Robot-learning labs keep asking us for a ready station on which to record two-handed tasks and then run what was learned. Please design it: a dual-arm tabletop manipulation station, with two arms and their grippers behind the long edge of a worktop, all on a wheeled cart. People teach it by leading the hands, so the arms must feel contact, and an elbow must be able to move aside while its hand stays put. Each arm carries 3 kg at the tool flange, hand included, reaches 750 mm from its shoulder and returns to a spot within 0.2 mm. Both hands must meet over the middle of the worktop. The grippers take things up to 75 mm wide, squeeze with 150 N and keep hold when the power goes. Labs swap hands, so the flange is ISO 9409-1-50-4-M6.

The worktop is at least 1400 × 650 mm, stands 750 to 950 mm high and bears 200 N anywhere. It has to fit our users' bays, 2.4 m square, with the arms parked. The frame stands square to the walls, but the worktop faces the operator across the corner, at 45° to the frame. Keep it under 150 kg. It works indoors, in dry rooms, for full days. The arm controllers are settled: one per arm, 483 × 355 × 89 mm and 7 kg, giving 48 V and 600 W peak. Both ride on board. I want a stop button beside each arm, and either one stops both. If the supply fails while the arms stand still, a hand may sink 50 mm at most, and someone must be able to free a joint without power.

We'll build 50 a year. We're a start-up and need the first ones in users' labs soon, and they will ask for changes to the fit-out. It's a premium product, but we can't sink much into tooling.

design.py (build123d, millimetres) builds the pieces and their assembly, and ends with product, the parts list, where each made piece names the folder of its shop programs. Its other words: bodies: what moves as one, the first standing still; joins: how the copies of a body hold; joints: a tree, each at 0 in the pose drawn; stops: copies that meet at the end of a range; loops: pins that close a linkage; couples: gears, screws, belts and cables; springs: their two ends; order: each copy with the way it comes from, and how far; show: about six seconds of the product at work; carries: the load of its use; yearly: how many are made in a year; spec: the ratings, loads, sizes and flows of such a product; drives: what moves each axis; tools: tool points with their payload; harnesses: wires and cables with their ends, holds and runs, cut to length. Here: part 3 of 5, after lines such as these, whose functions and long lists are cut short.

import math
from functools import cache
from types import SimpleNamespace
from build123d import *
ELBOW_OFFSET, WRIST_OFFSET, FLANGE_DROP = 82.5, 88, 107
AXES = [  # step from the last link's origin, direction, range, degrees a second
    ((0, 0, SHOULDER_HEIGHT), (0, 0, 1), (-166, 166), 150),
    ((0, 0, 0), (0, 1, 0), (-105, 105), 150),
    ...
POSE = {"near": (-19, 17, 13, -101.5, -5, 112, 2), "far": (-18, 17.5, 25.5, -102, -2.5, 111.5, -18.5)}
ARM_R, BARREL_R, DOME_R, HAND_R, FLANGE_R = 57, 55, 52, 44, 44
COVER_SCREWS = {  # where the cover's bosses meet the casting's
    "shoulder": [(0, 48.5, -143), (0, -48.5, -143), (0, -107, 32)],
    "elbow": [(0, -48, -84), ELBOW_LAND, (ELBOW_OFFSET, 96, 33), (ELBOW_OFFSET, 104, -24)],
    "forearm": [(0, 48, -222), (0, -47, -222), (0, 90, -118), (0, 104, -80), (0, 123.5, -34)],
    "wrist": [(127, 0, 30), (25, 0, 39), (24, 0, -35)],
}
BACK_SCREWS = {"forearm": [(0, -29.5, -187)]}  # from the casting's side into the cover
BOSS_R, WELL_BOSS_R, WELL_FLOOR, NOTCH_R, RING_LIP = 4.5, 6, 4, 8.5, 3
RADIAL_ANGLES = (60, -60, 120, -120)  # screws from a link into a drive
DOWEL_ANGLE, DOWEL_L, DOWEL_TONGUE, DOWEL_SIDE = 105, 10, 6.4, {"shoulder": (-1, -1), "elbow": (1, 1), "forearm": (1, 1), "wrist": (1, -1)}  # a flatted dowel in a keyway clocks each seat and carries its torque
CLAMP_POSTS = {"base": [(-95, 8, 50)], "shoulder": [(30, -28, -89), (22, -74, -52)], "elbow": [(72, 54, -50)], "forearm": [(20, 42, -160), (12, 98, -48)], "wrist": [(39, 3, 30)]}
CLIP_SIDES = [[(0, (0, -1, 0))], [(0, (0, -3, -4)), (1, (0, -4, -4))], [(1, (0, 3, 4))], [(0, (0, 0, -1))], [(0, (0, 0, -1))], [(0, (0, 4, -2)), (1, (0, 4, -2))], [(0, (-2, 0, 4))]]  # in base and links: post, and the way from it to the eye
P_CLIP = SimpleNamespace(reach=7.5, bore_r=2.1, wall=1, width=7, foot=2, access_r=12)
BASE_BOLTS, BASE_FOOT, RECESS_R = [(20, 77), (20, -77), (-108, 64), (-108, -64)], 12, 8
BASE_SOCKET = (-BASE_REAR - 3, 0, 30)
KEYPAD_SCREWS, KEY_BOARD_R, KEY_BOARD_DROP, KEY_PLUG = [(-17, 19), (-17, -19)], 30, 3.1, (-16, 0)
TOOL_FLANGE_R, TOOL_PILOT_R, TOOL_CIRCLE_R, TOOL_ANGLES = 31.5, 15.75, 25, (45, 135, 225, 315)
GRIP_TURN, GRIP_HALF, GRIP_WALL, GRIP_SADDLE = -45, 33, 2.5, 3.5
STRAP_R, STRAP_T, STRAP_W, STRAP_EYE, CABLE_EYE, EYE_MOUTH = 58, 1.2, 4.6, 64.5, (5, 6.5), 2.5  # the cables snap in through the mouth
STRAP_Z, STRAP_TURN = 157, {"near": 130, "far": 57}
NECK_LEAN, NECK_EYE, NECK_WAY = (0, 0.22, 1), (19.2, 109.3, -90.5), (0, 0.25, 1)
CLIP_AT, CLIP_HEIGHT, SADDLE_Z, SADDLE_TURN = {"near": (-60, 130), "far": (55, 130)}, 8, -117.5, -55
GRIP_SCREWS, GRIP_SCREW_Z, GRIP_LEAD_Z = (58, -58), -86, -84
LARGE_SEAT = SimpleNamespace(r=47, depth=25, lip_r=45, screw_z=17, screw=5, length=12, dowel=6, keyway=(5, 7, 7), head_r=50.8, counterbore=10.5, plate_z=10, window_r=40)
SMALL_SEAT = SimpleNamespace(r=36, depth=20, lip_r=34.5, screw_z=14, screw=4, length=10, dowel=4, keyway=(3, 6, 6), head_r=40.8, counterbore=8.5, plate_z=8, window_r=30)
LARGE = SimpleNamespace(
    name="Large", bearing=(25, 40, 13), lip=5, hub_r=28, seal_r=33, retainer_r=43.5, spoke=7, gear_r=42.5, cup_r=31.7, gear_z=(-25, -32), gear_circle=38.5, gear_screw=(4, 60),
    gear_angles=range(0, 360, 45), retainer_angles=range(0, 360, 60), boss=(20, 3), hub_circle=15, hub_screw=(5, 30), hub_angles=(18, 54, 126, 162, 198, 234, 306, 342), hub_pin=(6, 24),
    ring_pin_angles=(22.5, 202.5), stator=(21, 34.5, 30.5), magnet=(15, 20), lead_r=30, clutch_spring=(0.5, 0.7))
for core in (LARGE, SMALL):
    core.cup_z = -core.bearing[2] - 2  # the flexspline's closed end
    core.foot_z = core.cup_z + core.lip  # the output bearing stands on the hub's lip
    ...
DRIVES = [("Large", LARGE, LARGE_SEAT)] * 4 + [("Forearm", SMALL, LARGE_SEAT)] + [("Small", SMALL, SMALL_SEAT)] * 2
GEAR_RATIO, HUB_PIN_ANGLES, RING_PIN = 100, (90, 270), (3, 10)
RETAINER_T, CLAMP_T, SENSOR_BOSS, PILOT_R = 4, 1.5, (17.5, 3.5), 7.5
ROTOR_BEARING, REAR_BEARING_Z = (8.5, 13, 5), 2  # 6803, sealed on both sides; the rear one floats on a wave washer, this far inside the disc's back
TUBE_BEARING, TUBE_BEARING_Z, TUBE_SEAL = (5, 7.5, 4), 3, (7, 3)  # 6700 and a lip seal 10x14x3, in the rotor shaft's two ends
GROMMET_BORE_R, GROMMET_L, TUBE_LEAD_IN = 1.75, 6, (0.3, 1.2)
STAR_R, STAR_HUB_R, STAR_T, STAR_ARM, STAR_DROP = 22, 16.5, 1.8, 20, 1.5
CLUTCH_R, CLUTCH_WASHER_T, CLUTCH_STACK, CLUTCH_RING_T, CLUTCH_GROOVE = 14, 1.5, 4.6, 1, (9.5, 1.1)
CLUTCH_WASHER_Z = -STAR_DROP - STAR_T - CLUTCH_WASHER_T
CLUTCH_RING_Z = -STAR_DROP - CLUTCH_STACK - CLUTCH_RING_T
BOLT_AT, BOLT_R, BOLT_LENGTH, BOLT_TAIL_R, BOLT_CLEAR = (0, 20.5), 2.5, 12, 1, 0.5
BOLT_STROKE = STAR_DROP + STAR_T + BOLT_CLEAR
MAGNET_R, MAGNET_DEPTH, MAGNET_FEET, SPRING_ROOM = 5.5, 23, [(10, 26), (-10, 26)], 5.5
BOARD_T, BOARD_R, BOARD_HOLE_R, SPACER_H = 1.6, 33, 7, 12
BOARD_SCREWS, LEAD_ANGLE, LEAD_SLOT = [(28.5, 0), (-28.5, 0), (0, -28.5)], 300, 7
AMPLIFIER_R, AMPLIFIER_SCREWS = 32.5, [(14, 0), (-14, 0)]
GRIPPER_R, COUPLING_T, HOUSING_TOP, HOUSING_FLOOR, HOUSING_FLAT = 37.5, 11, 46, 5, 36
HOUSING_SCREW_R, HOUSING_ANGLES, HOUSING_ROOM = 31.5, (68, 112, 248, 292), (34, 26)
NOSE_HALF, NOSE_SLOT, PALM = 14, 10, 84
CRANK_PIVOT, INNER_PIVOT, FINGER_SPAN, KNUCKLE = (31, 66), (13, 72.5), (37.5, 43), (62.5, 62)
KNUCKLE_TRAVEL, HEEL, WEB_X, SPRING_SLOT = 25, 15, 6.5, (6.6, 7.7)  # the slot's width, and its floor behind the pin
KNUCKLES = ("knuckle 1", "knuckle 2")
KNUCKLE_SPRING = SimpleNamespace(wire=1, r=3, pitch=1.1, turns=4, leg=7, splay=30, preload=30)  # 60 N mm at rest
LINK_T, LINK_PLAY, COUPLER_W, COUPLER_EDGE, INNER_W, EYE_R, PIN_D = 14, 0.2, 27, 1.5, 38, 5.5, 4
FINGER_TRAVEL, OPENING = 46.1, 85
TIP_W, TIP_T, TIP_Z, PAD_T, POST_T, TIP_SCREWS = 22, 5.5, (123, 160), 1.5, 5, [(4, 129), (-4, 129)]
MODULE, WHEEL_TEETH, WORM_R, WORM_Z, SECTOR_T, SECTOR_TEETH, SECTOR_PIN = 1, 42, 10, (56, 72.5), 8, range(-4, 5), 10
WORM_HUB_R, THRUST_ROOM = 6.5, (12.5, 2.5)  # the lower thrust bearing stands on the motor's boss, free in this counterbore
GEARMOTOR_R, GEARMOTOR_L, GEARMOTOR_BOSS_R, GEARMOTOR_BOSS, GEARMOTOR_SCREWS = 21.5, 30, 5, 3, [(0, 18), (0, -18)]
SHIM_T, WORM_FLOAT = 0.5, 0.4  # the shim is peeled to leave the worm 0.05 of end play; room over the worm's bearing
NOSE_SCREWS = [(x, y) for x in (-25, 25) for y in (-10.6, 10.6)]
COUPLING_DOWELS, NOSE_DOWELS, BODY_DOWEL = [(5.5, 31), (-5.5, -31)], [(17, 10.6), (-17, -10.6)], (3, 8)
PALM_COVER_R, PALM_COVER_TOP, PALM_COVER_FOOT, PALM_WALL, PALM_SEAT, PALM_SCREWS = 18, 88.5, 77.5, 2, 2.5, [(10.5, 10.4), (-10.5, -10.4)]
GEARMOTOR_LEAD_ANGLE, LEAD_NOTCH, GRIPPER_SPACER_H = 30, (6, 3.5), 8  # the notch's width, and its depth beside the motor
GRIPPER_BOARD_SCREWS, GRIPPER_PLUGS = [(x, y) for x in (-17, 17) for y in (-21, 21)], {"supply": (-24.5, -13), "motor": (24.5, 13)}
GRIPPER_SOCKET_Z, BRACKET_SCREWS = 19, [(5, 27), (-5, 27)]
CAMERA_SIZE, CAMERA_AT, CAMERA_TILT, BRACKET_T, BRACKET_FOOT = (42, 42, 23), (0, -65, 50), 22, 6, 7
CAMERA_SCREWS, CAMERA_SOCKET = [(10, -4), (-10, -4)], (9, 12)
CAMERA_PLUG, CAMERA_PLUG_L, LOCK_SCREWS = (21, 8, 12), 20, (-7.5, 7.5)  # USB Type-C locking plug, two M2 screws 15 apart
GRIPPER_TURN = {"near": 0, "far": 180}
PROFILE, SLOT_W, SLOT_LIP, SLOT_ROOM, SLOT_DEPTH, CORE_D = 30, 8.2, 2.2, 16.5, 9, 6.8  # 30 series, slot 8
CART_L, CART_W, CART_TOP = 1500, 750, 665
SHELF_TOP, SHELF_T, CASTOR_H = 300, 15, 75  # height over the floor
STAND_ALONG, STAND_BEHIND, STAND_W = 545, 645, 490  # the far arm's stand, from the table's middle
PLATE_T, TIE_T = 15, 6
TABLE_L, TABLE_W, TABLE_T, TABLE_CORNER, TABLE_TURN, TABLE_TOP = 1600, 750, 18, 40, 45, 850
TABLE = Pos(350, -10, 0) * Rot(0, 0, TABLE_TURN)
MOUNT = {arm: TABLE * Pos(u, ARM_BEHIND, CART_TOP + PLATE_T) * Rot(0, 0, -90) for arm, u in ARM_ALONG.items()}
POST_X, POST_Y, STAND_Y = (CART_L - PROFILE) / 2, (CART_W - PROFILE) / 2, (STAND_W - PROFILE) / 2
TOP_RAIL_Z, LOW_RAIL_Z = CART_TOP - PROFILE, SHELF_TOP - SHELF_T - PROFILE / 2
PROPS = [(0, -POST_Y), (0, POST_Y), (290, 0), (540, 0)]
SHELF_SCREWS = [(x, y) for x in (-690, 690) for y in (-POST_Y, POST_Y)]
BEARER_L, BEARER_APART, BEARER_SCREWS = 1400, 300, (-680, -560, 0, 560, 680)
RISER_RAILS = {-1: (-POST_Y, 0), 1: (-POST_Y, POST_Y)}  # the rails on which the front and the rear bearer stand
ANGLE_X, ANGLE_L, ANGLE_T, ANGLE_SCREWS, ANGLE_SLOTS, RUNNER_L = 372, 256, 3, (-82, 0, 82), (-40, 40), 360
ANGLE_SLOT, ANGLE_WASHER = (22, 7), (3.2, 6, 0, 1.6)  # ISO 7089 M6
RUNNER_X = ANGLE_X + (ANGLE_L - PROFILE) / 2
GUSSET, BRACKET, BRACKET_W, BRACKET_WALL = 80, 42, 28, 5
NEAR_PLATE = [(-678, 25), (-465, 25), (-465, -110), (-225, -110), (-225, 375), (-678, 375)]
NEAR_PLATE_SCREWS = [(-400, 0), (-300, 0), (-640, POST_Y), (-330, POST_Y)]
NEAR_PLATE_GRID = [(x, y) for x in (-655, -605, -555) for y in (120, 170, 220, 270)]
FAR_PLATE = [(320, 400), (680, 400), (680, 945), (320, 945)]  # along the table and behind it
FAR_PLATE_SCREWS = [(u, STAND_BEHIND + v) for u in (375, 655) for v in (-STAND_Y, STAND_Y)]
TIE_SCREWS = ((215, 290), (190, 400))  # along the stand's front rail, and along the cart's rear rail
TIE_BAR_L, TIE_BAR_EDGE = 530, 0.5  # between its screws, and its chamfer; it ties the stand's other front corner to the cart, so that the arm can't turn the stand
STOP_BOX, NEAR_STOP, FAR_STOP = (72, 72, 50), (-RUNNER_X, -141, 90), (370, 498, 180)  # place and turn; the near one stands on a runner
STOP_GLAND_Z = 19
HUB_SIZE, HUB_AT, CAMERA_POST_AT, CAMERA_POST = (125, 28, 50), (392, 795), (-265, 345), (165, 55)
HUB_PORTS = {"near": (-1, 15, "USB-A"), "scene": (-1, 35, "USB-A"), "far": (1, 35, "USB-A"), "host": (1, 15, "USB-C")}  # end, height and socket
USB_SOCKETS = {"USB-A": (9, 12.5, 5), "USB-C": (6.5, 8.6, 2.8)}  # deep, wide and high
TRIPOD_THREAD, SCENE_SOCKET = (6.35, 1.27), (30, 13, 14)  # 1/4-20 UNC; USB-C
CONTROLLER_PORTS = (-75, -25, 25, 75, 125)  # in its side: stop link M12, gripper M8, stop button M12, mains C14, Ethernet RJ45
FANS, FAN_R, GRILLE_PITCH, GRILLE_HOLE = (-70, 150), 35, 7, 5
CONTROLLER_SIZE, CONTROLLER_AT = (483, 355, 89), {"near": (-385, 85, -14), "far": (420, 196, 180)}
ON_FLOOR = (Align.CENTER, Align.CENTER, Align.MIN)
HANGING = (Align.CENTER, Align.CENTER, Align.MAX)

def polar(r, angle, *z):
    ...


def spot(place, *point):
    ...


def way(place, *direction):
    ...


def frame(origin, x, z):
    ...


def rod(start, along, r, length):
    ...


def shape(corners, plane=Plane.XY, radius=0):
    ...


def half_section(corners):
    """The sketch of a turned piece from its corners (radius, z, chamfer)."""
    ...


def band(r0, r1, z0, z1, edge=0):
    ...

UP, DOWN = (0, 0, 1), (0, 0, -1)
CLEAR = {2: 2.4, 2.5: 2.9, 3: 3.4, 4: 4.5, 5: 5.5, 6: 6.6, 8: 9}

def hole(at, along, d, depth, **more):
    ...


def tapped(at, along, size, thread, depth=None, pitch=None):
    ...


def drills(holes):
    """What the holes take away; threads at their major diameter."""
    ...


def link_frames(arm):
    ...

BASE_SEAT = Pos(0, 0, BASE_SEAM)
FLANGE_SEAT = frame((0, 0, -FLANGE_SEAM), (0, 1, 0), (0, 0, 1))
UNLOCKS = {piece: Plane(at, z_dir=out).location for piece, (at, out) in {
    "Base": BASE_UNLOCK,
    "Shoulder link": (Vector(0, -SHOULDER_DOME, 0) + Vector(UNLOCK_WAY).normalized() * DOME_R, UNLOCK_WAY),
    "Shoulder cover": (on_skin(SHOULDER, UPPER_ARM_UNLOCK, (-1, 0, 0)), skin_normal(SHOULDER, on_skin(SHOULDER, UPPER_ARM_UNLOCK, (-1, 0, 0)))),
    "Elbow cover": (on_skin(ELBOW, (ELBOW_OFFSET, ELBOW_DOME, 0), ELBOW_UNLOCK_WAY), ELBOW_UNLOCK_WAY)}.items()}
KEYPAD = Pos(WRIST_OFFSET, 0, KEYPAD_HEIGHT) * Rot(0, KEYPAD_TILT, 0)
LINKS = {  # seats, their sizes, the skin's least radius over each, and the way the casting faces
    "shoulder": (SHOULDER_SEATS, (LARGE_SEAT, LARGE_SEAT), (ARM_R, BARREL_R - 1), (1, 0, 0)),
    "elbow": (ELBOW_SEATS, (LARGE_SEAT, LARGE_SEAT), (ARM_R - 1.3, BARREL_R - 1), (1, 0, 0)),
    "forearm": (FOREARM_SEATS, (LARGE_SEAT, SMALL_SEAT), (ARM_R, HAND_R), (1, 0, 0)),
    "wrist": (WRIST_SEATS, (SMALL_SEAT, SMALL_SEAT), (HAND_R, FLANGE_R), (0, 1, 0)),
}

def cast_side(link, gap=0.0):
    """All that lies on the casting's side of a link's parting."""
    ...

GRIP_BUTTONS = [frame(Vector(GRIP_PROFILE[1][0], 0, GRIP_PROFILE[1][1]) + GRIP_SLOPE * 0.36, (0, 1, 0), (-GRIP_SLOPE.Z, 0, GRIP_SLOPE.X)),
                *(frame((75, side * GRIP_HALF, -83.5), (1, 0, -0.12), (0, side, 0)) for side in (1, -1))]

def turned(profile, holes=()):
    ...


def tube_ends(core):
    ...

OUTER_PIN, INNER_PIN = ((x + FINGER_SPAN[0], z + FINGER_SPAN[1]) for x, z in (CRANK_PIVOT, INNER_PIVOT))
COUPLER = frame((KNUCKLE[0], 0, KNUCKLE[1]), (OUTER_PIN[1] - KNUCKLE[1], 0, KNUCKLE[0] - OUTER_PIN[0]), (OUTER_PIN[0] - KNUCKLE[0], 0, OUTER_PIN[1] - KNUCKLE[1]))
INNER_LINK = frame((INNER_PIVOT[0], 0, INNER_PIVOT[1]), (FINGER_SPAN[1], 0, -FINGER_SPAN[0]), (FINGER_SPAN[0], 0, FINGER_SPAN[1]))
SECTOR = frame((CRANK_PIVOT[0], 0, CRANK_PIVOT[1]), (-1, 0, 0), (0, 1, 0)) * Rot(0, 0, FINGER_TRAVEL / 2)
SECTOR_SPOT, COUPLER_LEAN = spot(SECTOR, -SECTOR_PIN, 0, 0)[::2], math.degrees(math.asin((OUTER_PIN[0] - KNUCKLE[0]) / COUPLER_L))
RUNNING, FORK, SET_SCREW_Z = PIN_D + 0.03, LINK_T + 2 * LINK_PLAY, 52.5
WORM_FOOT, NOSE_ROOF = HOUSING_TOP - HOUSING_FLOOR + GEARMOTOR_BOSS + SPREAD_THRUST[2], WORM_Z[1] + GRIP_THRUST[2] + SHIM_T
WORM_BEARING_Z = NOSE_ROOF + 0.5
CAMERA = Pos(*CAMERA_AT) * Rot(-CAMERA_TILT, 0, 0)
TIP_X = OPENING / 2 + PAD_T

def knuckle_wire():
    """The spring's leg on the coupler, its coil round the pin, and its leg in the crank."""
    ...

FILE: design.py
def make_camera_bracket():
    reach = CAMERA_SIZE[1] / 2 + 2
    with BuildPart() as bracket:
        with BuildSketch(Plane(CAMERA)):
            RectangleRounded(CAMERA_SIZE[0] + 6, 2 * reach, 5)
        extrude(amount=-BRACKET_T)
        neck = [(-HOUSING_FLAT, 22), (-HOUSING_FLAT, 41), spot(CAMERA, 0, reach - 1, -0.5)[1:], spot(CAMERA, 0, reach - 1, 0.5 - BRACKET_T)[1:], (-HOUSING_FLAT - BRACKET_FOOT, 32), (-HOUSING_FLAT - BRACKET_FOOT, 22)]
        extrude(shape(neck, Plane.YZ), amount=10, both=True)
        add([rod((x, -HOUSING_FLAT, z), (0, -1, 0), CLEAR[3] / 2, BRACKET_FOOT) for x, z in BRACKET_SCREWS] + [CAMERA * rod((*at, 0), DOWN, CLEAR[3] / 2, BRACKET_T) for at in CAMERA_SCREWS], mode=Mode.SUBTRACT)
        with Locations(CAMERA * Pos(*CAMERA_SOCKET)):
            Box(CAMERA_PLUG[0] + 1, CAMERA_PLUG[1] + 1, 2 * BRACKET_T + 2, mode=Mode.SUBTRACT)
    return bracket.part


def make_wrist_camera():
    with BuildPart() as camera:
        with BuildSketch():
            RectangleRounded(*CAMERA_SIZE[:2], 5)
        extrude(amount=CAMERA_SIZE[2])
        add([rod((*at, 0), UP, 1.5, 5) for at in CAMERA_SCREWS] + [rod((x, 0, CAMERA_SIZE[2]), DOWN, 5, 1) for x in (-9, 9)], mode=Mode.SUBTRACT)
        with Locations(CAMERA_SOCKET):
            Box(8.6, 2.8, 6.5, align=ON_FLOOR, mode=Mode.SUBTRACT)
            with Locations(*[(x, 0) for x in LOCK_SCREWS]):
                Cylinder(1, 5, align=ON_FLOOR, mode=Mode.SUBTRACT)
    return camera.part


def make_camera_plug():
    """Its boot is moulded onto the cable, and its two screws pass the cable's pull to the camera's case."""
    width, thick, length = CAMERA_PLUG
    with BuildPart() as plug:
        with BuildSketch():
            RectangleRounded(width, thick, 3)
            with Locations(*[(x, 0) for x in LOCK_SCREWS]):
                Circle(CLEAR[2] / 2, mode=Mode.SUBTRACT)
        extrude(amount=-length)
        revolve(half_section([(0, -length), (3.8, -length), (3, -CAMERA_PLUG_L), (0, -CAMERA_PLUG_L)]), Axis.Z)
        with BuildSketch():
            SlotOverall(8.3, 2.4)
        extrude(amount=6.2)
    return plug.part


def panel_socket(thread, length, across, nose):
    with BuildPart() as socket:
        with BuildSketch():
            RegularPolygon(across / 2, 6, major_radius=False)
        extrude(amount=3)
        Cylinder(thread / 2, length, align=HANGING)
        Cylinder(across / 2 - 1, nose, align=ON_FLOOR)
    return socket.part


def round_plug(bore, depth, r, length):
    return turned([(0, depth), (bore, depth), (bore, 0), (r, 0, 0.5), (r, 0.35 * length, 0.5), (0.85 * r, 0.35 * length), (0.85 * r, 0.8 * length), (0.55 * r, length), (0, length)])


# ---------------------------------------------------------------- cart and table
def profile_section(cells):
    """Outline, cores and void of slotted profile 30 wide and one or two cells high."""
    h, slot = PROFILE / 2, [(0, SLOT_W / 2), (SLOT_LIP, SLOT_W / 2), (SLOT_LIP, SLOT_ROOM / 2), (4.8, SLOT_ROOM / 2), (SLOT_DEPTH, 4)]
    side = [(h, 1 - h), *[(h - d, -w) for d, w in slot], *[(h - d, w) for d, w in slot[::-1]], (h, h - 1)]
    cores = [(k - (cells - 1) / 2) * PROFILE for k in range(cells)]
    right = [(y, z + c) for c in cores for y, z in side if cells == 1 or abs(z + c) > 1]
    half = right + [(-z, y + cores[-1]) for y, z in side]
    void = [(12.8, -4.6), (12.8, 4.6), (9, 4.6), (3.5, 9.5), (-3.5, 9.5), (-9, 4.6)]
    return half + [(-y, -z) for y, z in half], cores, [void + [(-y, -z) for y, z in void]] * (cells - 1)


def sunk(x, cells, side, size=8, d=13.5):
    """A screw's way across a profile, with its head sunk to the slot's floor."""
    at, along = (x, 0, side * cells * PROFILE / 2), (0, 0, -side)
    return [hole(at, along, d, SLOT_DEPTH, angle=180), hole(at, along, CLEAR[size], cells * PROFILE)]


def riser_x(side, y):
    return TABLE.position.X + (y - TABLE.position.Y) - side * BEARER_APART / 2 / polar(1, TABLE_TURN)[1]


RISERS = [(riser_x(side, y), y) for side, rails in RISER_RAILS.items() for y in rails]
BEARER_Z = TABLE_TOP - TABLE_T - PROFILE
POST_L, LONG_RAIL, SIDE_RAIL, STAND_RAIL = CART_TOP - CASTOR_H, CART_L - 2 * PROFILE, CART_W - 2 * PROFILE, STAND_W - 2 * PROFILE


def rail_holes(y):
    return [h for spots, side in ((PROPS, 1), (RISERS, -1)) for x, at in spots if at == y for h in sunk(x, 2, side)]


def bearer_holes(side):
    risers = [spot(TABLE.inverse(), riser_x(side, y), y, 0)[0] for y in RISER_RAILS[side]]
    return [h for u in risers for h in sunk(u, 2, 1)] + [h for u in BEARER_SCREWS for h in sunk(u, 2, -1, 5, 10)]


KEY_WAYS = [h for z in (TOP_RAIL_Z + PROFILE / 2, TOP_RAIL_Z - PROFILE / 2, LOW_RAIL_Z) for x in [z - CASTOR_H - POST_L / 2] for h in (hole((x, 0, 15), DOWN, 6.5, PROFILE), hole((x, 15, 0), (0, -1, 0), 6.5, PROFILE))]
BARS = {  # cells, length, ends tapped M8, cross holes
    "Corner post": (1, POST_L, (-1,), KEY_WAYS),
    "Front rail": (2, LONG_RAIL, (1, -1), rail_holes(-POST_Y)),
    "Middle rail": (2, LONG_RAIL, (1, -1), rail_holes(0)),
    "Rear rail": (2, LONG_RAIL, (1, -1), rail_holes(POST_Y)),
    "Side rail": (2, SIDE_RAIL, (1, -1), [hole((0, 15, z), (0, -1, 0), 6.5, PROFILE) for z in (15, -15)]),
    "Stand rail": (2, STAND_RAIL, (1, -1), []),
    "Low long rail": (1, LONG_RAIL, (1, -1), []),
    "Low side rail": (1, SIDE_RAIL, (1, -1), []),
    "Low stand rail": (1, STAND_RAIL, (1, -1), []),
    "Shelf post": (1, CART_TOP - 2 * PROFILE - SHELF_TOP, (1, -1), []),
    "Runner": (1, RUNNER_L, (-1,), sunk(RUNNER_L / 2 - PROFILE / 2, 1, 1, 6, 11)),
    "Riser": (1, BEARER_Z - PROFILE - CART_TOP, (1, -1), []),
    "Front bearer": (2, BEARER_L, (), bearer_holes(-1)),
    "Rear bearer": (2, BEARER_L, (), bearer_holes(1)),
}


def bar_holes(name):
    cells, length, ends, holes = BARS[name]
    return holes + [tapped((end * length / 2, 0, z), (-end, 0, 0), 8, 22) for end in ends for z in profile_section(cells)[1]]


def bar(name):
    cells, length, *_ = BARS[name]
    rim, cores, voids = profile_section(cells)
    with BuildPart() as piece:
        with BuildSketch(Plane.YZ):
            Polygon(*rim, align=None)
            with Locations(*[(0, z) for z in cores]):
                Circle(CORE_D / 2, mode=Mode.SUBTRACT)
            for void in voids:
                Polygon(*void, align=None, mode=Mode.SUBTRACT)
        extrude(amount=length / 2, both=True)
        add(drills(bar_holes(name)), mode=Mode.SUBTRACT)
    return piece.part


def make_corner_post():
    return bar("Corner post")


def make_front_rail():
    return bar("Front rail")


def make_middle_rail():
    return bar("Middle rail")


def make_rear_rail():
    return bar("Rear rail")


def make_side_rail():
    return bar("Side rail")


def make_stand_rail():
    return bar("Stand rail")


def make_low_long_rail():
    return bar("Low long rail")


def make_low_side_rail():
    return bar("Low side rail")


def make_low_stand_rail():
    return bar("Low stand rail")


def make_shelf_post():
    return bar("Shelf post")


def make_runner():
    return bar("Runner")


def make_riser():
    return bar("Riser")


def make_front_bearer():
    return bar("Front bearer")


def make_rear_bearer():
    return bar("Rear bearer")


def angle_holes():
    return [hole((x, PROFILE / 2, PROFILE / 2), (0, -1, 0), CLEAR[8], ANGLE_T) for x in (RUNNER_X - ANGLE_X, ANGLE_X - RUNNER_X)]


def make_drilled_angle():
    h = PROFILE / 2
    with BuildPart() as angle:
        extrude(shape([(-h, 0), (h, 0), (h, PROFILE), (h - ANGLE_T, PROFILE), (h - ANGLE_T, ANGLE_T), (-h, ANGLE_T)], Plane.YZ), amount=ANGLE_L / 2, both=True)
        with BuildSketch(Plane.XZ.offset(-h)):
            with Locations(*[(x, h + 1) for x in ANGLE_SLOTS]):
                SlotOverall(*ANGLE_SLOT)
        with BuildSketch():
            with Locations(*[(x, 0) for x in ANGLE_SCREWS]):
                SlotOverall(*ANGLE_SLOT)
        extrude(amount=ANGLE_T, mode=Mode.SUBTRACT)
        add(drills(angle_holes()), mode=Mode.SUBTRACT)
    return angle.part


def plate(corners, thickness, holes, radius=5):
    with BuildPart() as piece:
        extrude(shape(corners, radius=radius), amount=thickness)
        add(drills(holes), mode=Mode.SUBTRACT)
    return piece.part


def near_plate_holes():
    return ([hole((*at, PLATE_T), DOWN, CLEAR[6], PLATE_T) for at in NEAR_PLATE_SCREWS + NEAR_PLATE_GRID]
            + [tapped((*at[:2], PLATE_T), DOWN, 8, PLATE_T + 3) for at in [CAMERA_POST_AT] + [spot(MOUNT["near"], *at, 0) for at in BASE_BOLTS]])

def far_plate_holes():
    return ([hole((*at, PLATE_T), DOWN, CLEAR[6], PLATE_T) for at in FAR_PLATE_SCREWS] + [tapped((*at[:2], PLATE_T), DOWN, 6, PLATE_T + 3) for at in (FAR_STOP, HUB_AT)]
            + [tapped((*spot(TABLE.inverse() * MOUNT["far"], *at, 0)[:2], PLATE_T), DOWN, 8, PLATE_T + 3) for at in BASE_BOLTS])


def make_near_arm_plate():
    return plate(NEAR_PLATE, PLATE_T, near_plate_holes())


def make_far_arm_plate():
    return plate(FAR_PLATE, PLATE_T, far_plate_holes())


TIE_SPOTS = [spot(TABLE, u, STAND_BEHIND - STAND_Y, 0)[:2] for u in TIE_SCREWS[0]] + [(x, POST_Y) for x in TIE_SCREWS[1]]
TIE_BAR_ALONG = (POST_Y + TIE_BAR_L - TABLE.position.Y - polar(STAND_BEHIND - STAND_Y, TABLE_TURN)[0]) / polar(1, TABLE_TURN)[1]
TIE_BAR_SPOTS = [(spot(TABLE, TIE_BAR_ALONG, STAND_BEHIND - STAND_Y, 0)[0], POST_Y + y) for y in (0, TIE_BAR_L)]


def make_tie_plate():
    corners = [(TIE_SPOTS[k][0] + dx, TIE_SPOTS[k][1] + dy) for k, dx, dy in ((2, -20, -15), (3, 40, -15), (1, 0, 22), (0, -14, 8))]
    return plate(corners, TIE_T, [hole((*at, TIE_T), DOWN, CLEAR[6], TIE_T) for at in TIE_SPOTS], 8)


def make_tie_bar():
    with BuildPart() as tie:
        with BuildSketch():
            SlotCenterPoint((0, TIE_BAR_L / 2), (0, 0), PROFILE)
        extrude(amount=TIE_T)
        chamfer([e for f in tie.faces().filter_by(Axis.Z) for e in f.edges()], TIE_BAR_EDGE)
        add([rod((0, y, 0), UP, CLEAR[6] / 2, TIE_T) for y in (0, TIE_BAR_L)], mode=Mode.SUBTRACT)
    return tie.part


def shelf_holes():
    return [hole((*at, SHELF_T), DOWN, CLEAR[size], SHELF_T) for spots, size in ((SHELF_SCREWS, 6), (PROPS, 8)) for at in spots] + [hole((*at, 0), UP, 16, 5, angle=180) for at in PROPS]


def make_shelf():
    return plate(band(1 - LONG_RAIL / 2, LONG_RAIL / 2 - 1, -CART_W / 2, CART_W / 2), SHELF_T, shelf_holes())


def tabletop_holes():
    return [hole((u, side * BEARER_APART / 2, 0), UP, 3.4, 13) for u in BEARER_SCREWS for side in (1, -1)]


def make_tabletop():
    return plate(band(-TABLE_L / 2, TABLE_L / 2, -TABLE_W / 2, TABLE_W / 2), TABLE_T, tabletop_holes(), TABLE_CORNER)


def make_slot_nut():
    half = [(3.9, -0.6), (3.9, -SLOT_LIP), (7.8, -SLOT_LIP), (7.8, -4.6), (4.6, -7.8)]
    with BuildPart() as nut:
        extrude(shape(half + [(-y, z) for y, z in half[::-1]], Plane.YZ), amount=8, both=True)
        Cylinder(3, 20, mode=Mode.SUBTRACT)
    return nut.part


def corner_bracket(leg):
    t, h = BRACKET_WALL, BRACKET_W / 2
    with BuildPart() as bracket:
        extrude(shape([(0, 0), (leg, 0), (leg, t), (t, t), (t, leg), (0, leg)]), amount=h, both=True)
        extrude(shape([(0, 0), (leg, 0), (leg, 2 * t), (2 * t, leg), (0, leg)], Plane.XY.offset(h)), amount=-3)
        add([rod((leg - 14, 0, 0), (0, 1, 0), CLEAR[6] / 2, t), rod((0, leg - 14, 0), (1, 0, 0), CLEAR[6] / 2, t)], mode=Mode.SUBTRACT)
    return bracket.part


def make_levelling_castor():
    with BuildPart() as castor:
        revolve(half_section([(0, 15), (4, 15, 0.8), (4, 0), (25, 0, 2), (25, -14), (17, -22), (17, -52), (8, -52), (8, -62), (21, -64), (21, -CASTOR_H), (0, -CASTOR_H)]), Axis.Z)
        add(rod((34, -11, -42), (0, 1, 0), 21, 22))
    return castor.part


def stop_box():
    with BuildPart() as box:
        with BuildSketch():
            RectangleRounded(*STOP_BOX[:2], 9)
        extrude(amount=STOP_BOX[2])
        fillet(box.edges().group_by(Axis.Z)[-1], 5)
    with BuildPart() as lower:  # the dark base rises in an arch on each side
        Box(100, 100, 16, align=ON_FLOOR)
        add([rod((-50, 0, 4), (1, 0, 0), 29, 100), rod((0, -50, 4), (0, 1, 0), 28, 100)])
    return box.part, lower.part


def make_stop_box_base():
    box, lower = stop_box()
    with BuildPart() as base:
        add(box)
        add(lower, mode=Mode.INTERSECT)
        Cylinder(3, 8, align=HANGING)
        add(rod((STOP_BOX[0] / 2, 0, STOP_GLAND_Z), (1, 0, 0), 9, 16))
    return base.part


def make_stop_box_lid():
    box, lower = stop_box()
    with BuildPart() as lid:
        add(box)
        add(lower, mode=Mode.SUBTRACT)
        add(rod((0, 0, STOP_BOX[2]), UP, 14, 3))
        add(rod((0, 0, STOP_BOX[2] + 3), DOWN, 11, 16), mode=Mode.SUBTRACT)  # 22 mm mounting hole
    return lid.part


def make_stop_button():
    return turned([(0, -9), (10.95, -9), (10.95, 7), (15, 7), (17, 32, 2.5), (0, 34)])


def make_usb_hub():
    with BuildPart() as hub:
        extrude(shape(band(-HUB_SIZE[1] / 2, HUB_SIZE[1] / 2, 0, HUB_SIZE[2]), Plane.YZ, 5), amount=HUB_SIZE[0] / 2, both=True)
        Cylinder(3, 8, align=HANGING)
        for side, z, socket in HUB_PORTS.values():
            deep, wide, high = USB_SOCKETS[socket]
            with Locations((side * HUB_SIZE[0] / 2, 0, z)):
                Box(2 * deep, wide, high, mode=Mode.SUBTRACT)
    return hub.part


def make_camera_post():
    return turned([(0, -12), (4, -12), (4, 0), (23, 0), (23, 25), (16, 60), (22, CAMERA_POST[0], 2), (10, CAMERA_POST[0]), (10, CAMERA_POST[0] - 60), (0, CAMERA_POST[0] - 60)])


def make_camera_rod():
    stud, top = TRIPOD_THREAD[0] / 2, CAMERA_POST[1]
    return turned([(0, -60), (10, -60), (10, top), (stud, top), (stud, top + 6.5), (0, top + 6.5)])


def make_scene_camera():
    with BuildPart() as camera:
        extrude(shape(band(-62, 62, 0, 29), Plane.XZ, 11), amount=13, both=True)
        add([rod((0, 0, 0), UP, TRIPOD_THREAD[0] / 2, 8)] + [rod((x, -13, 14.5), (0, 1, 0), 5, 1) for x in (-47, 12, 47)], mode=Mode.SUBTRACT)
        with Locations(SCENE_SOCKET):
            Box(8.6, 13, 2.8, mode=Mode.SUBTRACT)
    return camera.part


def make_controller():
    length, depth, high = CONTROLLER_SIZE
    (shift, rise), rows = polar(GRILLE_PITCH, 60), range(-FAN_R // GRILLE_PITCH, FAN_R // GRILLE_PITCH + 1)
    grid = [(i * GRILLE_PITCH + k * shift, k * rise) for i in rows for k in rows]
    with BuildPart() as controller:
        Box(length, depth, high, align=ON_FLOOR)
        with BuildSketch(Plane.XZ.offset(depth / 2)):  # perforated fan grilles
            with Locations(*[(x, high / 2) for x in FANS]):
                with Locations(*[at for at in grid if math.hypot(*at) < FAN_R - 1]):
                    Circle(GRILLE_HOLE / 2)
        extrude(amount=-3, mode=Mode.SUBTRACT)
        add(CONTROLLER_SOCKET * rod((0, 0, 0), UP, 11.5, 15))
        with BuildSketch(Plane.YZ.offset(length / 2)):
            for y, d in zip(CONTROLLER_PORTS, (12, 8, 12)):
                with Locations((y, high / 2)):
                    Circle(d / 2)
                    Circle(d / 3, mode=Mode.SUBTRACT)
            with Locations((CONTROLLER_PORTS[4], high / 2)):
                Rectangle(11.9, 6.9)  # IEC 60603-7, with the latch's notch and the contact comb
                with Locations((0, 4)):
                    Rectangle(6.2, 3)
                with Locations((0, -3)):
                    Rectangle(8, 2, mode=Mode.SUBTRACT)
            with Locations((CONTROLLER_PORTS[3], high / 2)):
                RectangleRounded(24, 16, 2)
                with Locations((-7, -2), (0, 2), (7, -2)):
                    Rectangle(2, 4, mode=Mode.SUBTRACT)
        extrude(amount=-13, mode=Mode.SUBTRACT)
    return controller.part


CONTROLLER_SOCKET = frame((-150, -CONTROLLER_SIZE[1] / 2, 50), (1, 0, 0), (0, -1, 0))


# ---------------------------------------------------------------- where each copy stands, what it moves with, and when it is fitted
PLACES, BODIES, JOINS, JOINTS, COUPLES, LOOPS, STOPS, SPRINGS, MOTORS, TOOLS, ORDER = {}, {"cart": []}, [], [], [], [], [], [], [], [], []
FLIP, HOME = Rot(180, 0, 0), Location()


def place(piece, at, body):
    PLACES.setdefault(piece, []).append(at)
    BODIES.setdefault(body, []).append(f"{piece}-{len(PLACES[piece])}")
    return BODIES[body][-1]


def fit(steps, names, direction, travel):
    steps.append({"put": names, "from": direction, "travel": travel})


def put(steps, piece, at, body, come=UP, travel=60):
    """Fits one copy, or several in one step; they come along that direction of their own."""
    many = at if isinstance(at, list) else [at]
    names = [place(piece, one, body) for one in many]
    fit(steps, names, way(many[0], *come), travel)
    return names if many is at else names[0]


def put_group(steps, name, inner, direction, travel):
    steps.append({"group": name, "steps": inner})
    fit(steps, ["@" + name], direction, travel)


def facing(at, direction):
    return Plane(at, z_dir=direction).location


def hinge(name, on, at, axis=UP, **more):
    JOINTS.append({"name": name, "type": "hinge", "on": on, "moves": name, "at": spot(at, 0, 0, 0), "axis": way(at, *axis), **more})


def put_bearing(steps, name, at, fixed, moving, come):
    rings = [place(f"{name} outer ring", at, fixed), place(f"{name} inner ring", at, moving)]
    fit(steps, rings, way(at, *come), 70)
    return rings


def put_thrust(steps, name, at, fixed, moving, come):
    fit(steps, [place(f"{name} housing washer", at, fixed), place(f"{name} shaft washer", at, moving)], way(at, *come), 40)


def build_drive(joint, k, at, out, fixed, moving):
    """One joint's drive: the motor side stands at "at", the output side at "out"."""
    kind, core, seat = DRIVES[k]
    size, rotor, bolt_body, back = core.name, f"{joint} rotor", f"{joint} brake", at * Pos(0, 0, core.back_z)
    circle = lambda base, r, angles, z, turn=HOME: [base * Pos(*polar(r, a, z)) * turn for a in angles]
    steps, motor, shaft_steps, disc_steps, clutch, brake, crown = [], [], [], [], [], [], at * Pos(0, 0, core.top_z)
    casing = put(steps, f"{kind} gear housing", at, fixed)
    put_bearing(steps, f"{size} output bearing", crown, fixed, moving, UP)
    keeper = put(steps, f"{size} retainer", crown, fixed)
    put(steps, "Screw ISO7380 M3x10", circle(crown, core.retainer_r, core.retainer_angles, RETAINER_T), fixed)
    seal = put(steps, f"{size} output seal", crown, fixed)
    hub = put(steps, f"{size} output hub", out, moving, DOWN)
    sensor = put(steps, f"{kind} torque sensor", out, moving)
    cup = put(steps, f"{size} flexspline", out, moving, DOWN)
    hub_pins = put(steps, "Spring pin %dx%d" % core.hub_pin, circle(out, core.hub_circle, HUB_PIN_ANGLES, core.cup_z - core.boss[1]), moving, DOWN)
    clamp_z = core.cup_z - core.boss[1] - CLAMP_T
    put(steps, f"{size} clamp ring", out * Pos(0, 0, clamp_z), moving, DOWN)
    put(steps, "Screw ISO4762 M%dx%d" % core.hub_screw, circle(out, core.hub_circle, core.hub_angles, clamp_z, FLIP), moving)
    put(steps, f"{size} rigid ring", at, fixed, DOWN)
    ring_pins = put(steps, "Spring pin %dx%d" % RING_PIN, circle(at, core.gear_circle, core.ring_pin_angles, core.gear_z[0] - RING_PIN[1] / 2), fixed, DOWN)

    housing = put(motor, f"{size} motor housing", at, fixed)
    front = put_bearing(motor, "Rotor bearing", at * Pos(0, 0, core.gear_z[1] - 7.5), fixed, rotor, DOWN)
    winding = put(motor, f"{size} stator", at, fixed, DOWN)
    shaft = put(shaft_steps, f"{size} rotor shaft", at, rotor)
    magnets = put(shaft_steps, f"{size} rotor magnets", at, rotor)
    rear = put_bearing(shaft_steps, "Rotor bearing", back * Pos(0, 0, REAR_BEARING_Z), fixed, rotor, DOWN)
    steady = put_bearing(shaft_steps, "Tube bearing", back * Pos(0, 0, TUBE_BEARING_Z), rotor, moving, DOWN)
    tube_seal = put(shaft_steps, "Tube seal", at * Pos(0, 0, core.gear_z[0] - 1.2 - TUBE_SEAL[1]), rotor)
    put_group(motor, rotor, shaft_steps, way(at, *DOWN), 80)
    cam = put(motor, f"{size} wave generator", at, rotor)
    disc = put(disc_steps, f"{size} bearing disc", at, fixed)
    put(disc_steps, "Bearing wave washer", back, fixed)
    put_group(motor, f"{joint} disc", disc_steps, way(at, *DOWN), 40)
    sleeve = put(clutch, "Star sleeve", back, rotor)
    star = put(clutch, "Brake star", back * Pos(0, 0, -STAR_DROP - STAR_T), f"{joint} star", DOWN)
    washer = put(clutch, "Clutch washer", back * Pos(0, 0, CLUTCH_WASHER_Z), rotor, DOWN)
    put(clutch, f"{size} clutch shim", back, rotor, DOWN)
    put(clutch, f"{size} clutch disc spring", back * Pos(0, 0, CLUTCH_RING_Z + CLUTCH_RING_T), rotor, DOWN)
    ring = put(clutch, "Clutch retaining ring", back * Pos(0, 0, CLUTCH_RING_Z), rotor, DOWN)
    put_group(motor, f"{joint} clutch", clutch, way(at, *DOWN), 40)  # like the cam, it is pressed on with the shaft's other end on the anvil, so that no ball takes the force
    put_group(steps, f"{joint} motor", motor, way(at, *DOWN), 40)
    put(steps, "Screw ISO4762 M%dx%d" % core.gear_screw, circle(back, core.gear_circle, core.gear_angles, 0, FLIP), fixed, travel=80)

    rotor_scale = put(steps, "Rotor encoder ring", back, rotor, DOWN)
    tube = put(steps, f"{size} cable tube", out, moving, DOWN, 140)
    grommet_at = out * Pos(0, 0, tube_ends(core)[1] - GROMMET_L / 2)
    grommet = put(steps, "Cable grommet", grommet_at, moving)
    output_scale = put(steps, "Output encoder ring", back, moving, DOWN)
    bush = put(steps, "Tube bush", out * Pos(0, 0, tube_ends(core)[0]), moving, DOWN)
    magnet = put(brake, "Brake magnet", back, fixed)
    spring_seat = back * Pos(*BOLT_AT, -BOLT_STROKE - BOLT_LENGTH - SPRING_ROOM)
    spring = put(brake, "Brake spring", spring_seat, fixed)
    bolt = put(brake, "Brake bolt", back * Pos(*BOLT_AT, -BOLT_STROKE), bolt_body)
    put_group(steps, bolt_body, brake, way(at, *DOWN), 40)
    put(steps, "Screw ISO4762 M2.5x6", [back * Pos(*xy, -2.2) * FLIP for xy in MAGNET_FEET], fixed)
    put(steps, "Board spacer", [back * Pos(*xy) * FLIP for xy in BOARD_SCREWS], fixed)
    board_at, amplifier_at = back * Pos(0, 0, -SPACER_H) * FLIP, out * Pos(0, 0, seat.depth + SENSOR_BOSS[1])
    board = put(steps, "Drive board", board_at, fixed)
    put(steps, "Screw ISO4762 M2.5x6", [board_at * Pos(x, -y, BOARD_T) for x, y in BOARD_SCREWS], fixed)
    foil = put(steps, f"{kind} gauge foil", out * Pos(0, 0, seat.depth), moving)
    amplifier = put(steps, "Amplifier board", amplifier_at, moving)
    last = put(steps, "Screw ISO4762 M2.5x6", [amplifier_at * Pos(*xy, BOARD_T) for xy in AMPLIFIER_SCREWS], moving)

    JOINS.extend([a, b, "glue"] for a, b in ((winding, housing), (front[0], housing), (magnets, shaft), (steady[0], shaft), (rotor_scale, sleeve), (tube, sensor), (output_scale, tube), (foil, sensor)))
    JOINS.extend([a, b, "press"] for a, b in ((seal, keeper), (grommet, tube), (bush, tube), (front[1], shaft), (rear[1], shaft), (tube_seal, shaft), (cam, shaft), (sleeve, shaft)))
    JOINS.extend([[pin, other, "press"] for pin in hub_pins for other in (hub, sensor)] + [[pin, casing, "press"] for pin in ring_pins])
    JOINS.extend([[foil, amplifier, "solder"], [ring, sleeve, "snap"]])
    hinge(rotor, fixed, at)
    # The star slips at 2 faces x 0.2 x 12 mm x 226 N = 1.08 Nm (small: 56 N, 0.27 Nm). At the joint that is 108 Nm (27) and the gear's friction:
    # over the 87 Nm (12) that it must hold, and under the gear's momentary 184 Nm (55).
    hinge(f"{joint} star", rotor, back, holds_by=[washer, star])
    COUPLES.append({"follows": rotor, "drive": joint, "ratio": -GEAR_RATIO, "between": [cam, cup], "unit": True})
    # Drawn with the power on: the magnet holds the bolt back. Without power the spring drives it between the star's arms.
    # To let go, the motor first turns the star off the bolt. At 24 W the magnet starts with 1.6 N (hot: 1 N) against 0.3 N of spring; at 1.5 W it holds 3.4 N against 0.9.
    JOINTS.append({"name": bolt_body, "type": "slide", "on": fixed, "moves": bolt_body, "at": spot(back, *BOLT_AT, -BOLT_STROKE), "axis": way(at, *UP), "range": [0, BOLT_STROKE]})
    STOPS.extend([{"joint": bolt_body, "at": 0, "between": [bolt, magnet]}, {"joint": bolt_body, "at": BOLT_STROKE, "between": [bolt, disc]}])
    SPRINGS.append({"copy": spring, "from": [fixed, spot(spring_seat, 0, 0, 0)], "to": [bolt_body, spot(spring_seat, 0, 0, SPRING_ROOM)]})
    # Large: 1.25 Nm x 100 x 0.7 gives 87 Nm, and the gear bears 75 on average. Small: 0.27 Nm x 100 x 0.6 gives 16 Nm, limited to 12.
    rated, peak = (75, 87) if core is LARGE else (12, 12)
    MOTORS.append({"joint": joint, "by": [winding, magnets], "rated": rated, "peak": peak, "speed": AXES[k][3], "brake": True})
    MOTORS.append({"joint": bolt_body, "by": [magnet, bolt], "rated": 3.4, "peak": 6, "speed": 300})
    return SimpleNamespace(steps=steps, kind=kind, core=core, seat=seat, at=at, back=back, board=board, board_at=board_at, amplifier=amplifier, amplifier_at=amplifier_at, stator=winding, magnet=magnet, grommet=(grommet, grommet_at), last=last[-1])


def put_radial(steps, seat, size, body, angles):
    return [put(steps, f"Screw ISO7380 M{size.screw}x{size.length}", seat * facing(polar(size.head_r, a, -size.screw_z), polar(1, a, 0)), body, travel=80) for a in angles]


def put_dowel(steps, seat, size, body, side, wall):
    at = seat * frame(polar(size.head_r - DOWEL_L, side * DOWEL_ANGLE, -size.screw_z), UP, polar(1, side * DOWEL_ANGLE, 0))
    JOINS.append([put(steps, f"Draw dowel {size.dowel}x{DOWEL_L}", at, body, travel=30), wall, "press"])


def put_clips(steps, k, link, at, body):
    """The P-clips in the base (0) or a link: for each, its copy, its eye and its screw."""
    clips, out = [], -Vector(LINKS[link][3] if k else UP)
    for post, toward in CLIP_SIDES[k]:
        seat = at * frame(CLAMP_POSTS[link][post], toward, out)
        clip, screw = put(steps, "P-clip", seat, body, travel=110), put(steps, "Screw ISO7380 M3x8", seat * Pos(0, 0, P_CLIP.foot), body, travel=110)
        clips.append((clip, seat * facing((P_CLIP.reach, 0, P_CLIP.bore_r + P_CLIP.wall), (0, 1, 0)), screw))
    return clips


def put_plug(steps, k, wall, at, body):
    """The plug of a piece's unlocking hole; it is red where the hole leads to the brake of joint k + 1."""
    if (piece := wall.rpartition("-")[0]) in UNLOCKS:
        JOINS.append([put(steps, "Unlock plug" if list(UNLOCKS).index(piece) == k else "Blanking plug", at * UNLOCKS[piece], body, travel=20), wall, "press"])


def bare_screws(link, end):
    """The angles of a seat's screws that lie in the casting's own skin, and of those that go through the cover."""
    seat, size = LINKS[link][0][end], LINKS[link][1][end]
    bare = [a for a in RADIAL_ANGLES if cast_side(link).is_inside(spot(seat, *polar(size.head_r, a, -size.screw_z)))]
    return bare, [a for a in RADIAL_ANGLES if a not in bare]


def put_dowels(steps, at, spots, z, body, lower):
    pins = put(steps, "Pin ISO2338 %dx%d" % BODY_DOWEL, [at * Pos(*xy, z - BODY_DOWEL[1] / 2) for xy in spots], body)
    JOINS.extend([pin, lower, "press"] for pin in pins)


def build_gripper(arm, at, body):
    steps, fingers, worm_body, still = [], [], f"{arm} worm", {f"{arm} J{k + 1}": 0 for k in range(len(AXES))}
    floor = at * Pos(0, 0, HOUSING_TOP - HOUSING_FLOOR)
    housing = put(steps, "Gripper housing", at, body)
    put_dowels(steps, at, NOSE_DOWELS, HOUSING_TOP, body, housing)
    motor, shaft = place("Gearmotor", floor, body), place("Gearmotor shaft", floor, worm_body)
    fit(steps, [motor, shaft], way(at, *DOWN), 60)
    put(steps, "Screw ISO7380 M3x10", [at * Pos(*xy, HOUSING_TOP) for xy in GEARMOTOR_SCREWS], body)
    put_thrust(steps, "Lower thrust bearing", at * Pos(0, 0, WORM_FOOT) * FLIP, body, worm_body, DOWN)
    worm = put(steps, "Worm", at, worm_body)
    put(steps, "Screw ISO4026 M4x5", at * facing((WORM_HUB_R, 0, SET_SCREW_Z), (1, 0, 0)), worm_body)
    put_thrust(steps, "Upper thrust bearing", at * Pos(0, 0, WORM_Z[1]), body, worm_body, UP)
    put(steps, "Worm shim", at * Pos(0, 0, NOSE_ROOF - SHIM_T), body)
    rings = put_bearing(steps, "Worm bearing", at * Pos(0, 0, WORM_BEARING_Z), body, worm_body, UP)
    nose = put(steps, "Gripper nose", at, body)
    put(steps, "Screw ISO4762 M3x12", [floor * Pos(*xy) * FLIP for xy in NOSE_SCREWS], body)
    put(steps, "Gripper board spacer", [floor * Pos(*xy) * FLIP for xy in GRIPPER_BOARD_SCREWS], body)
    board_at, socket_at = floor * Pos(0, 0, -GRIPPER_SPACER_H) * FLIP, at * facing((-GRIPPER_R, 0, GRIPPER_SOCKET_Z), (-1, 0, 0))
    board = put(steps, "Gripper board", board_at, body)
    put(steps, "Screw ISO4762 M2.5x6", [board_at * Pos(x, -y, BOARD_T) for x, y in GRIPPER_BOARD_SCREWS], body)
    pipe = put(steps, "Light pipe", at, body, (0, -1, 0), 20)
    socket = put(steps, "Gripper socket", socket_at, body)
    JOINS.extend([[pipe, housing, "press"], [rings[1], worm, "press"]])
    hinge(worm_body, body, at)
    for side, crank_body in enumerate((f"{arm} gripper", f"{arm} second finger")):
        finger, crank_steps = at * Rot(0, 0, 180 * side), []
        knuckle, inner_body, tip_body = f"{arm} {KNUCKLES[side]}", f"{arm} inner link {side + 1}", f"{arm} tip {side + 1}"
        pivot = lambda xz: finger * Pos(xz[0], 0, xz[1])

        def pin(into, length, xz, on, *pressed, y=None, hand=1):
            name = put(into, f"Pin ISO2338 {PIN_D}x{length}", pivot(xz) * facing((0, hand * (-length / 2 if y is None else y), 0), (0, hand, 0)), on, travel=45)
            JOINS.extend([name, other, "press"] for other in pressed)

        crank = put(crank_steps, "Finger crank", finger, crank_body)
        sector = put(crank_steps, "Worm sector", finger * SECTOR * Rot(180 * side, 0, 0), crank_body, (1, 0, 0))  # turned over, it stands half a tooth on
        pin(crank_steps, LINK_T, SECTOR_SPOT, crank_body, crank, sector)
        coil = finger * COUPLER * Plane.XZ.location * Rot(0, 0, KNUCKLE_SPRING.splay)
        fit(crank_steps, [spring := place("Knuckle spring", coil, crank_body)], way(finger, 1, 0, 0), 30)
        coupler = put(crank_steps, "Finger coupler", finger * COUPLER, knuckle, (1, 0, 0))
        pin(crank_steps, 26, KNUCKLE, knuckle, coupler)
        put_group(steps, f"{arm} crank {side + 1}", crank_steps, way(finger, 1, 0, 0), 50)
        pin(steps, 26, CRANK_PIVOT, body, nose)
        inner = put(fingers, "Inner link", finger * INNER_LINK, inner_body)
        for hand in (1, -1):
            pin(fingers, 12, INNER_PIVOT, body, nose, y=FORK / 2, hand=hand)
        tip_steps = []
        put(tip_steps, "Tip link", finger, tip_body)
        tip = put(tip_steps, "Fingertip", finger, tip_body, (-1, 0, 0))
        clamp = finger * Plane.YZ.offset(TIP_X + TIP_T + POST_T).location * Pos(0, TIP_SCREWS[0][1])
        put(tip_steps, "Tip clamp", clamp, tip_body)
        put(tip_steps, "Screw ISO7380 M3x12", [clamp * Pos(y, 0, 3) for y, _ in TIP_SCREWS], tip_body)
        JOINS.append([put(tip_steps, "Finger pad", finger * Plane.YZ.offset(OPENING / 2).location, tip_body, DOWN), tip, "glue"])
        put_group(fingers, tip_body, tip_steps, way(finger, *UP), 40)
        pin(fingers, 26, OUTER_PIN, knuckle, coupler)
        pin(fingers, 26, INNER_PIN, inner_body, inner)
        hinge(crank_body, body, pivot(CRANK_PIVOT), (0, -1, 0), **({} if side else {"range": [0, FINGER_TRAVEL], "after": still | {f"{arm} {joint}": 0 for joint in KNUCKLES}}))
        hinge(inner_body, body, pivot(INNER_PIVOT), (0, -1, 0))
        # The spring keeps the pads parallel. When the work stops the inner link, the crank turns on, the knuckle opens and the tip curls in by 35 degrees.
        hinge(knuckle, crank_body, pivot(KNUCKLE), (0, 1, 0), range=[0, KNUCKLE_TRAVEL], after=still | {f"{arm} gripper": 30, f"{arm} {KNUCKLES[1 - side]}": 0})
        STOPS.extend({"joint": knuckle, "at": angle, "between": [coupler, crank]} for angle in (0, KNUCKLE_TRAVEL))
        SPRINGS.append({"copy": spring, "from": [crank_body, spot(coil, *knuckle_wire()[2] @ 1)], "to": [knuckle, spot(coil, *knuckle_wire()[0] @ 0)]})
        hinge(tip_body, knuckle, pivot(OUTER_PIN), (0, -1, 0))
        LOOPS.append({"between": [tip_body, inner_body], "at": spot(pivot(INNER_PIN), 0, 0, 0), "axis": way(finger, 0, 1, 0)})
        COUPLES.append({"follows": crank_body, "drive": worm_body, "ratio": 1 / WHEEL_TEETH, "between": [sector, worm]} if side else {"follows": worm_body, "drive": crank_body, "ratio": WHEEL_TEETH, "between": [worm, sector]})
    put(steps, "Palm cover", at, body)
    put(steps, "Screw ISO7380 M3x8", [at * Pos(*xy, PALM + PALM_SEAT) for xy in PALM_SCREWS], body)
    steps += fingers
    # 0.333 Nm/A at the worm x 42 x 0.37: 1.4 A gives 7.2 Nm, and 4 A for half a second 20.5 Nm, which the worm then holds without current.
    # The peak gives 235 N at each open pad and 180 N at each closed one, and thrusts the worm with 980 N.
    MOTORS.append({"joint": f"{arm} gripper", "by": [motor, shaft], "rated": 7.2, "peak": 20.5, "speed": 75})
    return SimpleNamespace(steps=steps, at=at, floor=floor, motor=motor, board=board, board_at=board_at, socket=socket, socket_at=socket_at)

def build_arm(arm):
    f, body = link_frames(arm), ["cart"] + [f"{arm} link {k}" for k in range(1, 8)]
    links = [("shoulder", f[1], 0), ("shoulder", f[2] * FLIP, 1), ("elbow", f[3], 0), ("elbow", f[4] * Pos(-ELBOW_OFFSET, 0, 0) * FLIP, 1), ("forearm", f[5], 0), ("wrist", f[6], 0)]  # and which seat lies toward the base
    inboard = [at * LINKS[link][0][first] for link, at, first in links] + [f[7] * FLANGE_SEAT]
    outboard = [f[0] * BASE_SEAT] + [at * LINKS[link][0][1 - first] for link, at, first in links]
    drives, castings, closed, clips = [], [], [], []
    for k, (_, axis, (low, high), _) in enumerate(AXES):
        hinge(f"{arm} J{k + 1}", body[k], outboard[k], moves=body[k + 1], range=[low - POSE[arm][k], high - POSE[arm][k]])
        drives.append(build_drive(f"{arm} J{k + 1}", k, outboard[k], inboard[k] * FLIP, body[k], body[k + 1]))

    foot, socket_at = [], f[0] * facing(BASE_SOCKET, (-1, 0, 0))
    base = put(foot, "Base", f[0], "cart")
    put_group(foot, f"{arm} drive 1", drives[0].steps, UP, 130)
    put_dowel(foot, outboard[0], LARGE_SEAT, "cart", 1, base)
    put_radial(foot, outboard[0], LARGE_SEAT, "cart", RADIAL_ANGLES)
    socket = put(foot, "Base socket", socket_at, "cart")
    clips.append(put_clips(foot, 0, "base", f[0], "cart"))
    put_plug(foot, 0, base, f[0], "cart")
    put_group(ORDER, f"{arm} base", foot, UP, 100)
    put(ORDER, "Screw ISO4762 M8x25", [f[0] * Pos(*xy, BASE_FOOT) for xy in BASE_BOLTS], "cart", travel=180)
    for k, (link, at, first) in enumerate(links):
        pull, on = LINKS[link][3], body[k + 1]
        castings.append(place(f"{link.capitalize()} link", at, on))
        fit(ORDER, castings[-1:], way(outboard[k], *UP), 50)
        inner, outer = bare_screws(link, first), bare_screws(link, 1 - first)
        put_dowel(ORDER, inboard[k], DRIVES[k][2], on, DOWEL_SIDE[link][first], castings[-1])
        put_radial(ORDER, inboard[k], DRIVES[k][2], on, inner[0])
        clips.append(put_clips(ORDER, k + 1, link, at, on))
        put_group(ORDER, f"{arm} drive {k + 2}", drives[k + 1].steps, way(outboard[k + 1], *UP), 170)
        put_dowel(ORDER, outboard[k + 1], DRIVES[k + 1][2], on, DOWEL_SIDE[link][1 - first], castings[-1])
        closed.append(put_radial(ORDER, outboard[k + 1], DRIVES[k + 1][2], on, outer[0])[-1])
        behind = [-c for c in pull]
        for piece in [f"{link.capitalize()} cover"] + ["Hand cover"] * (link == "forearm"):
            fit(ORDER, [cover := place(piece, at, on)], way(at, *behind), 110)
        put(ORDER, "Screw ISO7380 M3x10", [at * facing(xyz, behind) * Pos(0, 0, WELL_FLOOR) for xyz in COVER_SCREWS[link]], on)
        for xyz in BACK_SCREWS.get(link, []):
            put(ORDER, "Screw TAPPING 2.9x13", at * facing(xyz, pull) * Pos(0, 0, WELL_FLOOR), on)
        for wall in (castings[-1], cover):
            put_plug(ORDER, k + 1, wall, at, on)
        put_radial(ORDER, inboard[k], DRIVES[k][2], on, inner[1])
        put_radial(ORDER, outboard[k + 1], DRIVES[k + 1][2], on, outer[1])
    JOINS.append([*(put(ORDER, "Base ring", f[0] * Rot(0, 0, turn), "cart", (0, 1, 0), 80) for turn in (0, 180)), "snap"])
    eyes, snug = {}, STRAP_R - ARM_R - 0.02
    for hold, piece, k, at, eye in (("upper arm", "Cable strap", 2, f[2] * Pos(0, snug, STRAP_Z) * Rot(0, 0, STRAP_TURN[arm]), Pos(STRAP_EYE, 0)), ("neck", "Neck strap", 5, f[5], facing(NECK_EYE, NECK_WAY))):
        strap = place(piece, at, body[k])
        ORDER.append({"put": [strap], "in_place": "tied"})
        JOINS.append([strap, castings[k - 1], "tie"])
        eyes[hold] = strap, at * eye
    saddle_at = links[3][1] * Pos(0, 0, SADDLE_Z) * Rot(0, 0, SADDLE_TURN)
    saddle, clip = put(ORDER, "Saddle clip", saddle_at, body[4], (1, 0, 0)), put(ORDER, "Cable clip", f[0] * Pos(*CLIP_AT[arm]), "cart")
    JOINS.extend([[saddle, castings[3], "glue"], [clip, f"{arm.capitalize()} arm plate-1", "glue"]])
    eyes["elbow"] = saddle, saddle_at * Pos(STRAP_EYE, 0)
    eyes["plate"] = clip, f[0] * facing((*CLIP_AT[arm], CLIP_HEIGHT), (1, 0, 0))

    keys, keypad = [], f[6] * KEYPAD
    bezel = put(keys, "Keypad bezel", keypad, body[6])
    put(keys, "Key mat", keypad, body[6], DOWN)
    key_board_at = keypad * Pos(0, 0, -KEY_BOARD_DROP - BOARD_T)
    key_board = put(keys, "Key board", key_board_at, body[6], DOWN)
    put(keys, "Screw TAPPING 2.2x6", [key_board_at * Pos(*xy) * FLIP for xy in KEYPAD_SCREWS], body[6])
    put_group(ORDER, f"{arm} keypad", keys, way(keypad, *UP), 50)
    JOINS.extend([[bezel, castings[-1], "snap"], [bezel, cover, "snap"]])

    flange = put(ORDER, "Flange body", f[7], body[7], DOWN)
    put_dowel(ORDER, inboard[6], SMALL_SEAT, body[7], -1, flange)
    put_radial(ORDER, inboard[6], SMALL_SEAT, body[7], RADIAL_ANGLES)
    handle, grip_at = [], f[7] * Rot(0, 0, GRIP_TURN)
    grip = put(handle, "Guiding grip", grip_at, body[7])
    buttons = [put(handle, piece, grip_at * seat, body[7]) for piece, seat in zip(("Top button", "Side button", "Enabling switch"), GRIP_BUTTONS)]
    JOINS.extend([button, grip, "glue"] for button in buttons)
    put_group(ORDER, f"{arm} grip", handle, way(grip_at, 1, 0, 0), 50)
    put_at = [grip_at * facing(polar(FLANGE_R + 2.5, a, GRIP_SCREW_Z), polar(1, a, 0)) for a in GRIP_SCREWS]
    for screw_at in put_at:
        put(ORDER, "Screw ISO7380 M3x10", screw_at, body[7])

    tool = f[7] * Pos(0, 0, -FLANGE_DROP) * FLIP * Rot(0, 0, GRIPPER_TURN[arm])
    JOINS.append([put(ORDER, "Pin ISO2338 6x10", f[7] * Pos(TOOL_CIRCLE_R, 0, -FLANGE_DROP - 5), body[7], DOWN), flange, "press"])
    adapter = []
    put_dowels(adapter, tool, COUPLING_DOWELS, COUPLING_T, body[7], put(adapter, "Gripper coupling", tool, body[7]))
    put_group(ORDER, f"{arm} coupling", adapter, way(tool, *UP), 60)
    put(ORDER, "Screw ISO4762 M6x12", [tool * Pos(*polar(TOOL_CIRCLE_R, a, 4.5)) for a in TOOL_ANGLES], body[7])
    gripper = build_gripper(arm, tool, body[7])
    put_group(ORDER, f"{arm} hand", gripper.steps, way(tool, *UP), 30)
    put(ORDER, "Screw ISO4762 M4x40", [tool * Pos(*polar(HOUSING_SCREW_R, a, HOUSING_TOP - 4.5)) for a in HOUSING_ANGLES], body[7])
    put(ORDER, "Camera bracket", tool, body[7], (0, -1, 0))
    put(ORDER, "Screw ISO7380 M3x12", [tool * facing((x, -HOUSING_FLAT - BRACKET_FOOT, z), (0, -1, 0)) for x, z in BRACKET_SCREWS], body[7])
    camera = put(ORDER, "Wrist camera", tool * CAMERA, body[7], travel=20)
    put(ORDER, "Screw ISO7380 M3x10", [tool * CAMERA * Pos(*xy, -BRACKET_T) * FLIP for xy in CAMERA_SCREWS], body[7], travel=20)
    socket_face = tool * CAMERA * Pos(*CAMERA_SOCKET)
    camera_plug = put(ORDER, "Camera plug", socket_face, body[7], DOWN, 20)
    put(ORDER, "Screw ISO4762 M2x16", [socket_face * Pos(x, 0, -CAMERA_PLUG[2]) * FLIP for x in LOCK_SCREWS], body[7], travel=25)
    TOOLS.append({"on": flange, "at": spot(tool, 0, 0, 0), "payload_kg": 3})
    return SimpleNamespace(frames=f, links=links, castings=castings, closed=closed, drives=drives, base=base, socket=socket, socket_at=socket_at, key_board=key_board, key_board_at=key_board_at,
                           flange=flange, buttons=buttons, grip_at=grip_at, gripper=gripper, camera=camera, camera_plug=camera_plug, eyes=eyes, clips=clips)


def put_rail(name, at, nuts=(), come=UP, travel=420, into=ORDER):
    """A rail takes its slot nuts and its end screws aside; the screws' heads then slide into the slots of what it joins."""
    cells, length, *_ = BARS[name]
    steps = []
    rail = put(steps, name, at, "cart")
    if nuts:
        fit(steps, [place("Slot nut", nut, "cart") for nut in nuts], way(at, 1, 0, 0), length + 20)
    for end in (1, -1):
        put(steps, "Screw ISO7380 M8x20", [at * facing((end * (length / 2 + SLOT_LIP), 0, z), (end, 0, 0)) for z in profile_section(cells)[1]], "cart", travel=30)
    put_group(into, rail.lower(), steps, way(at, *come), travel)
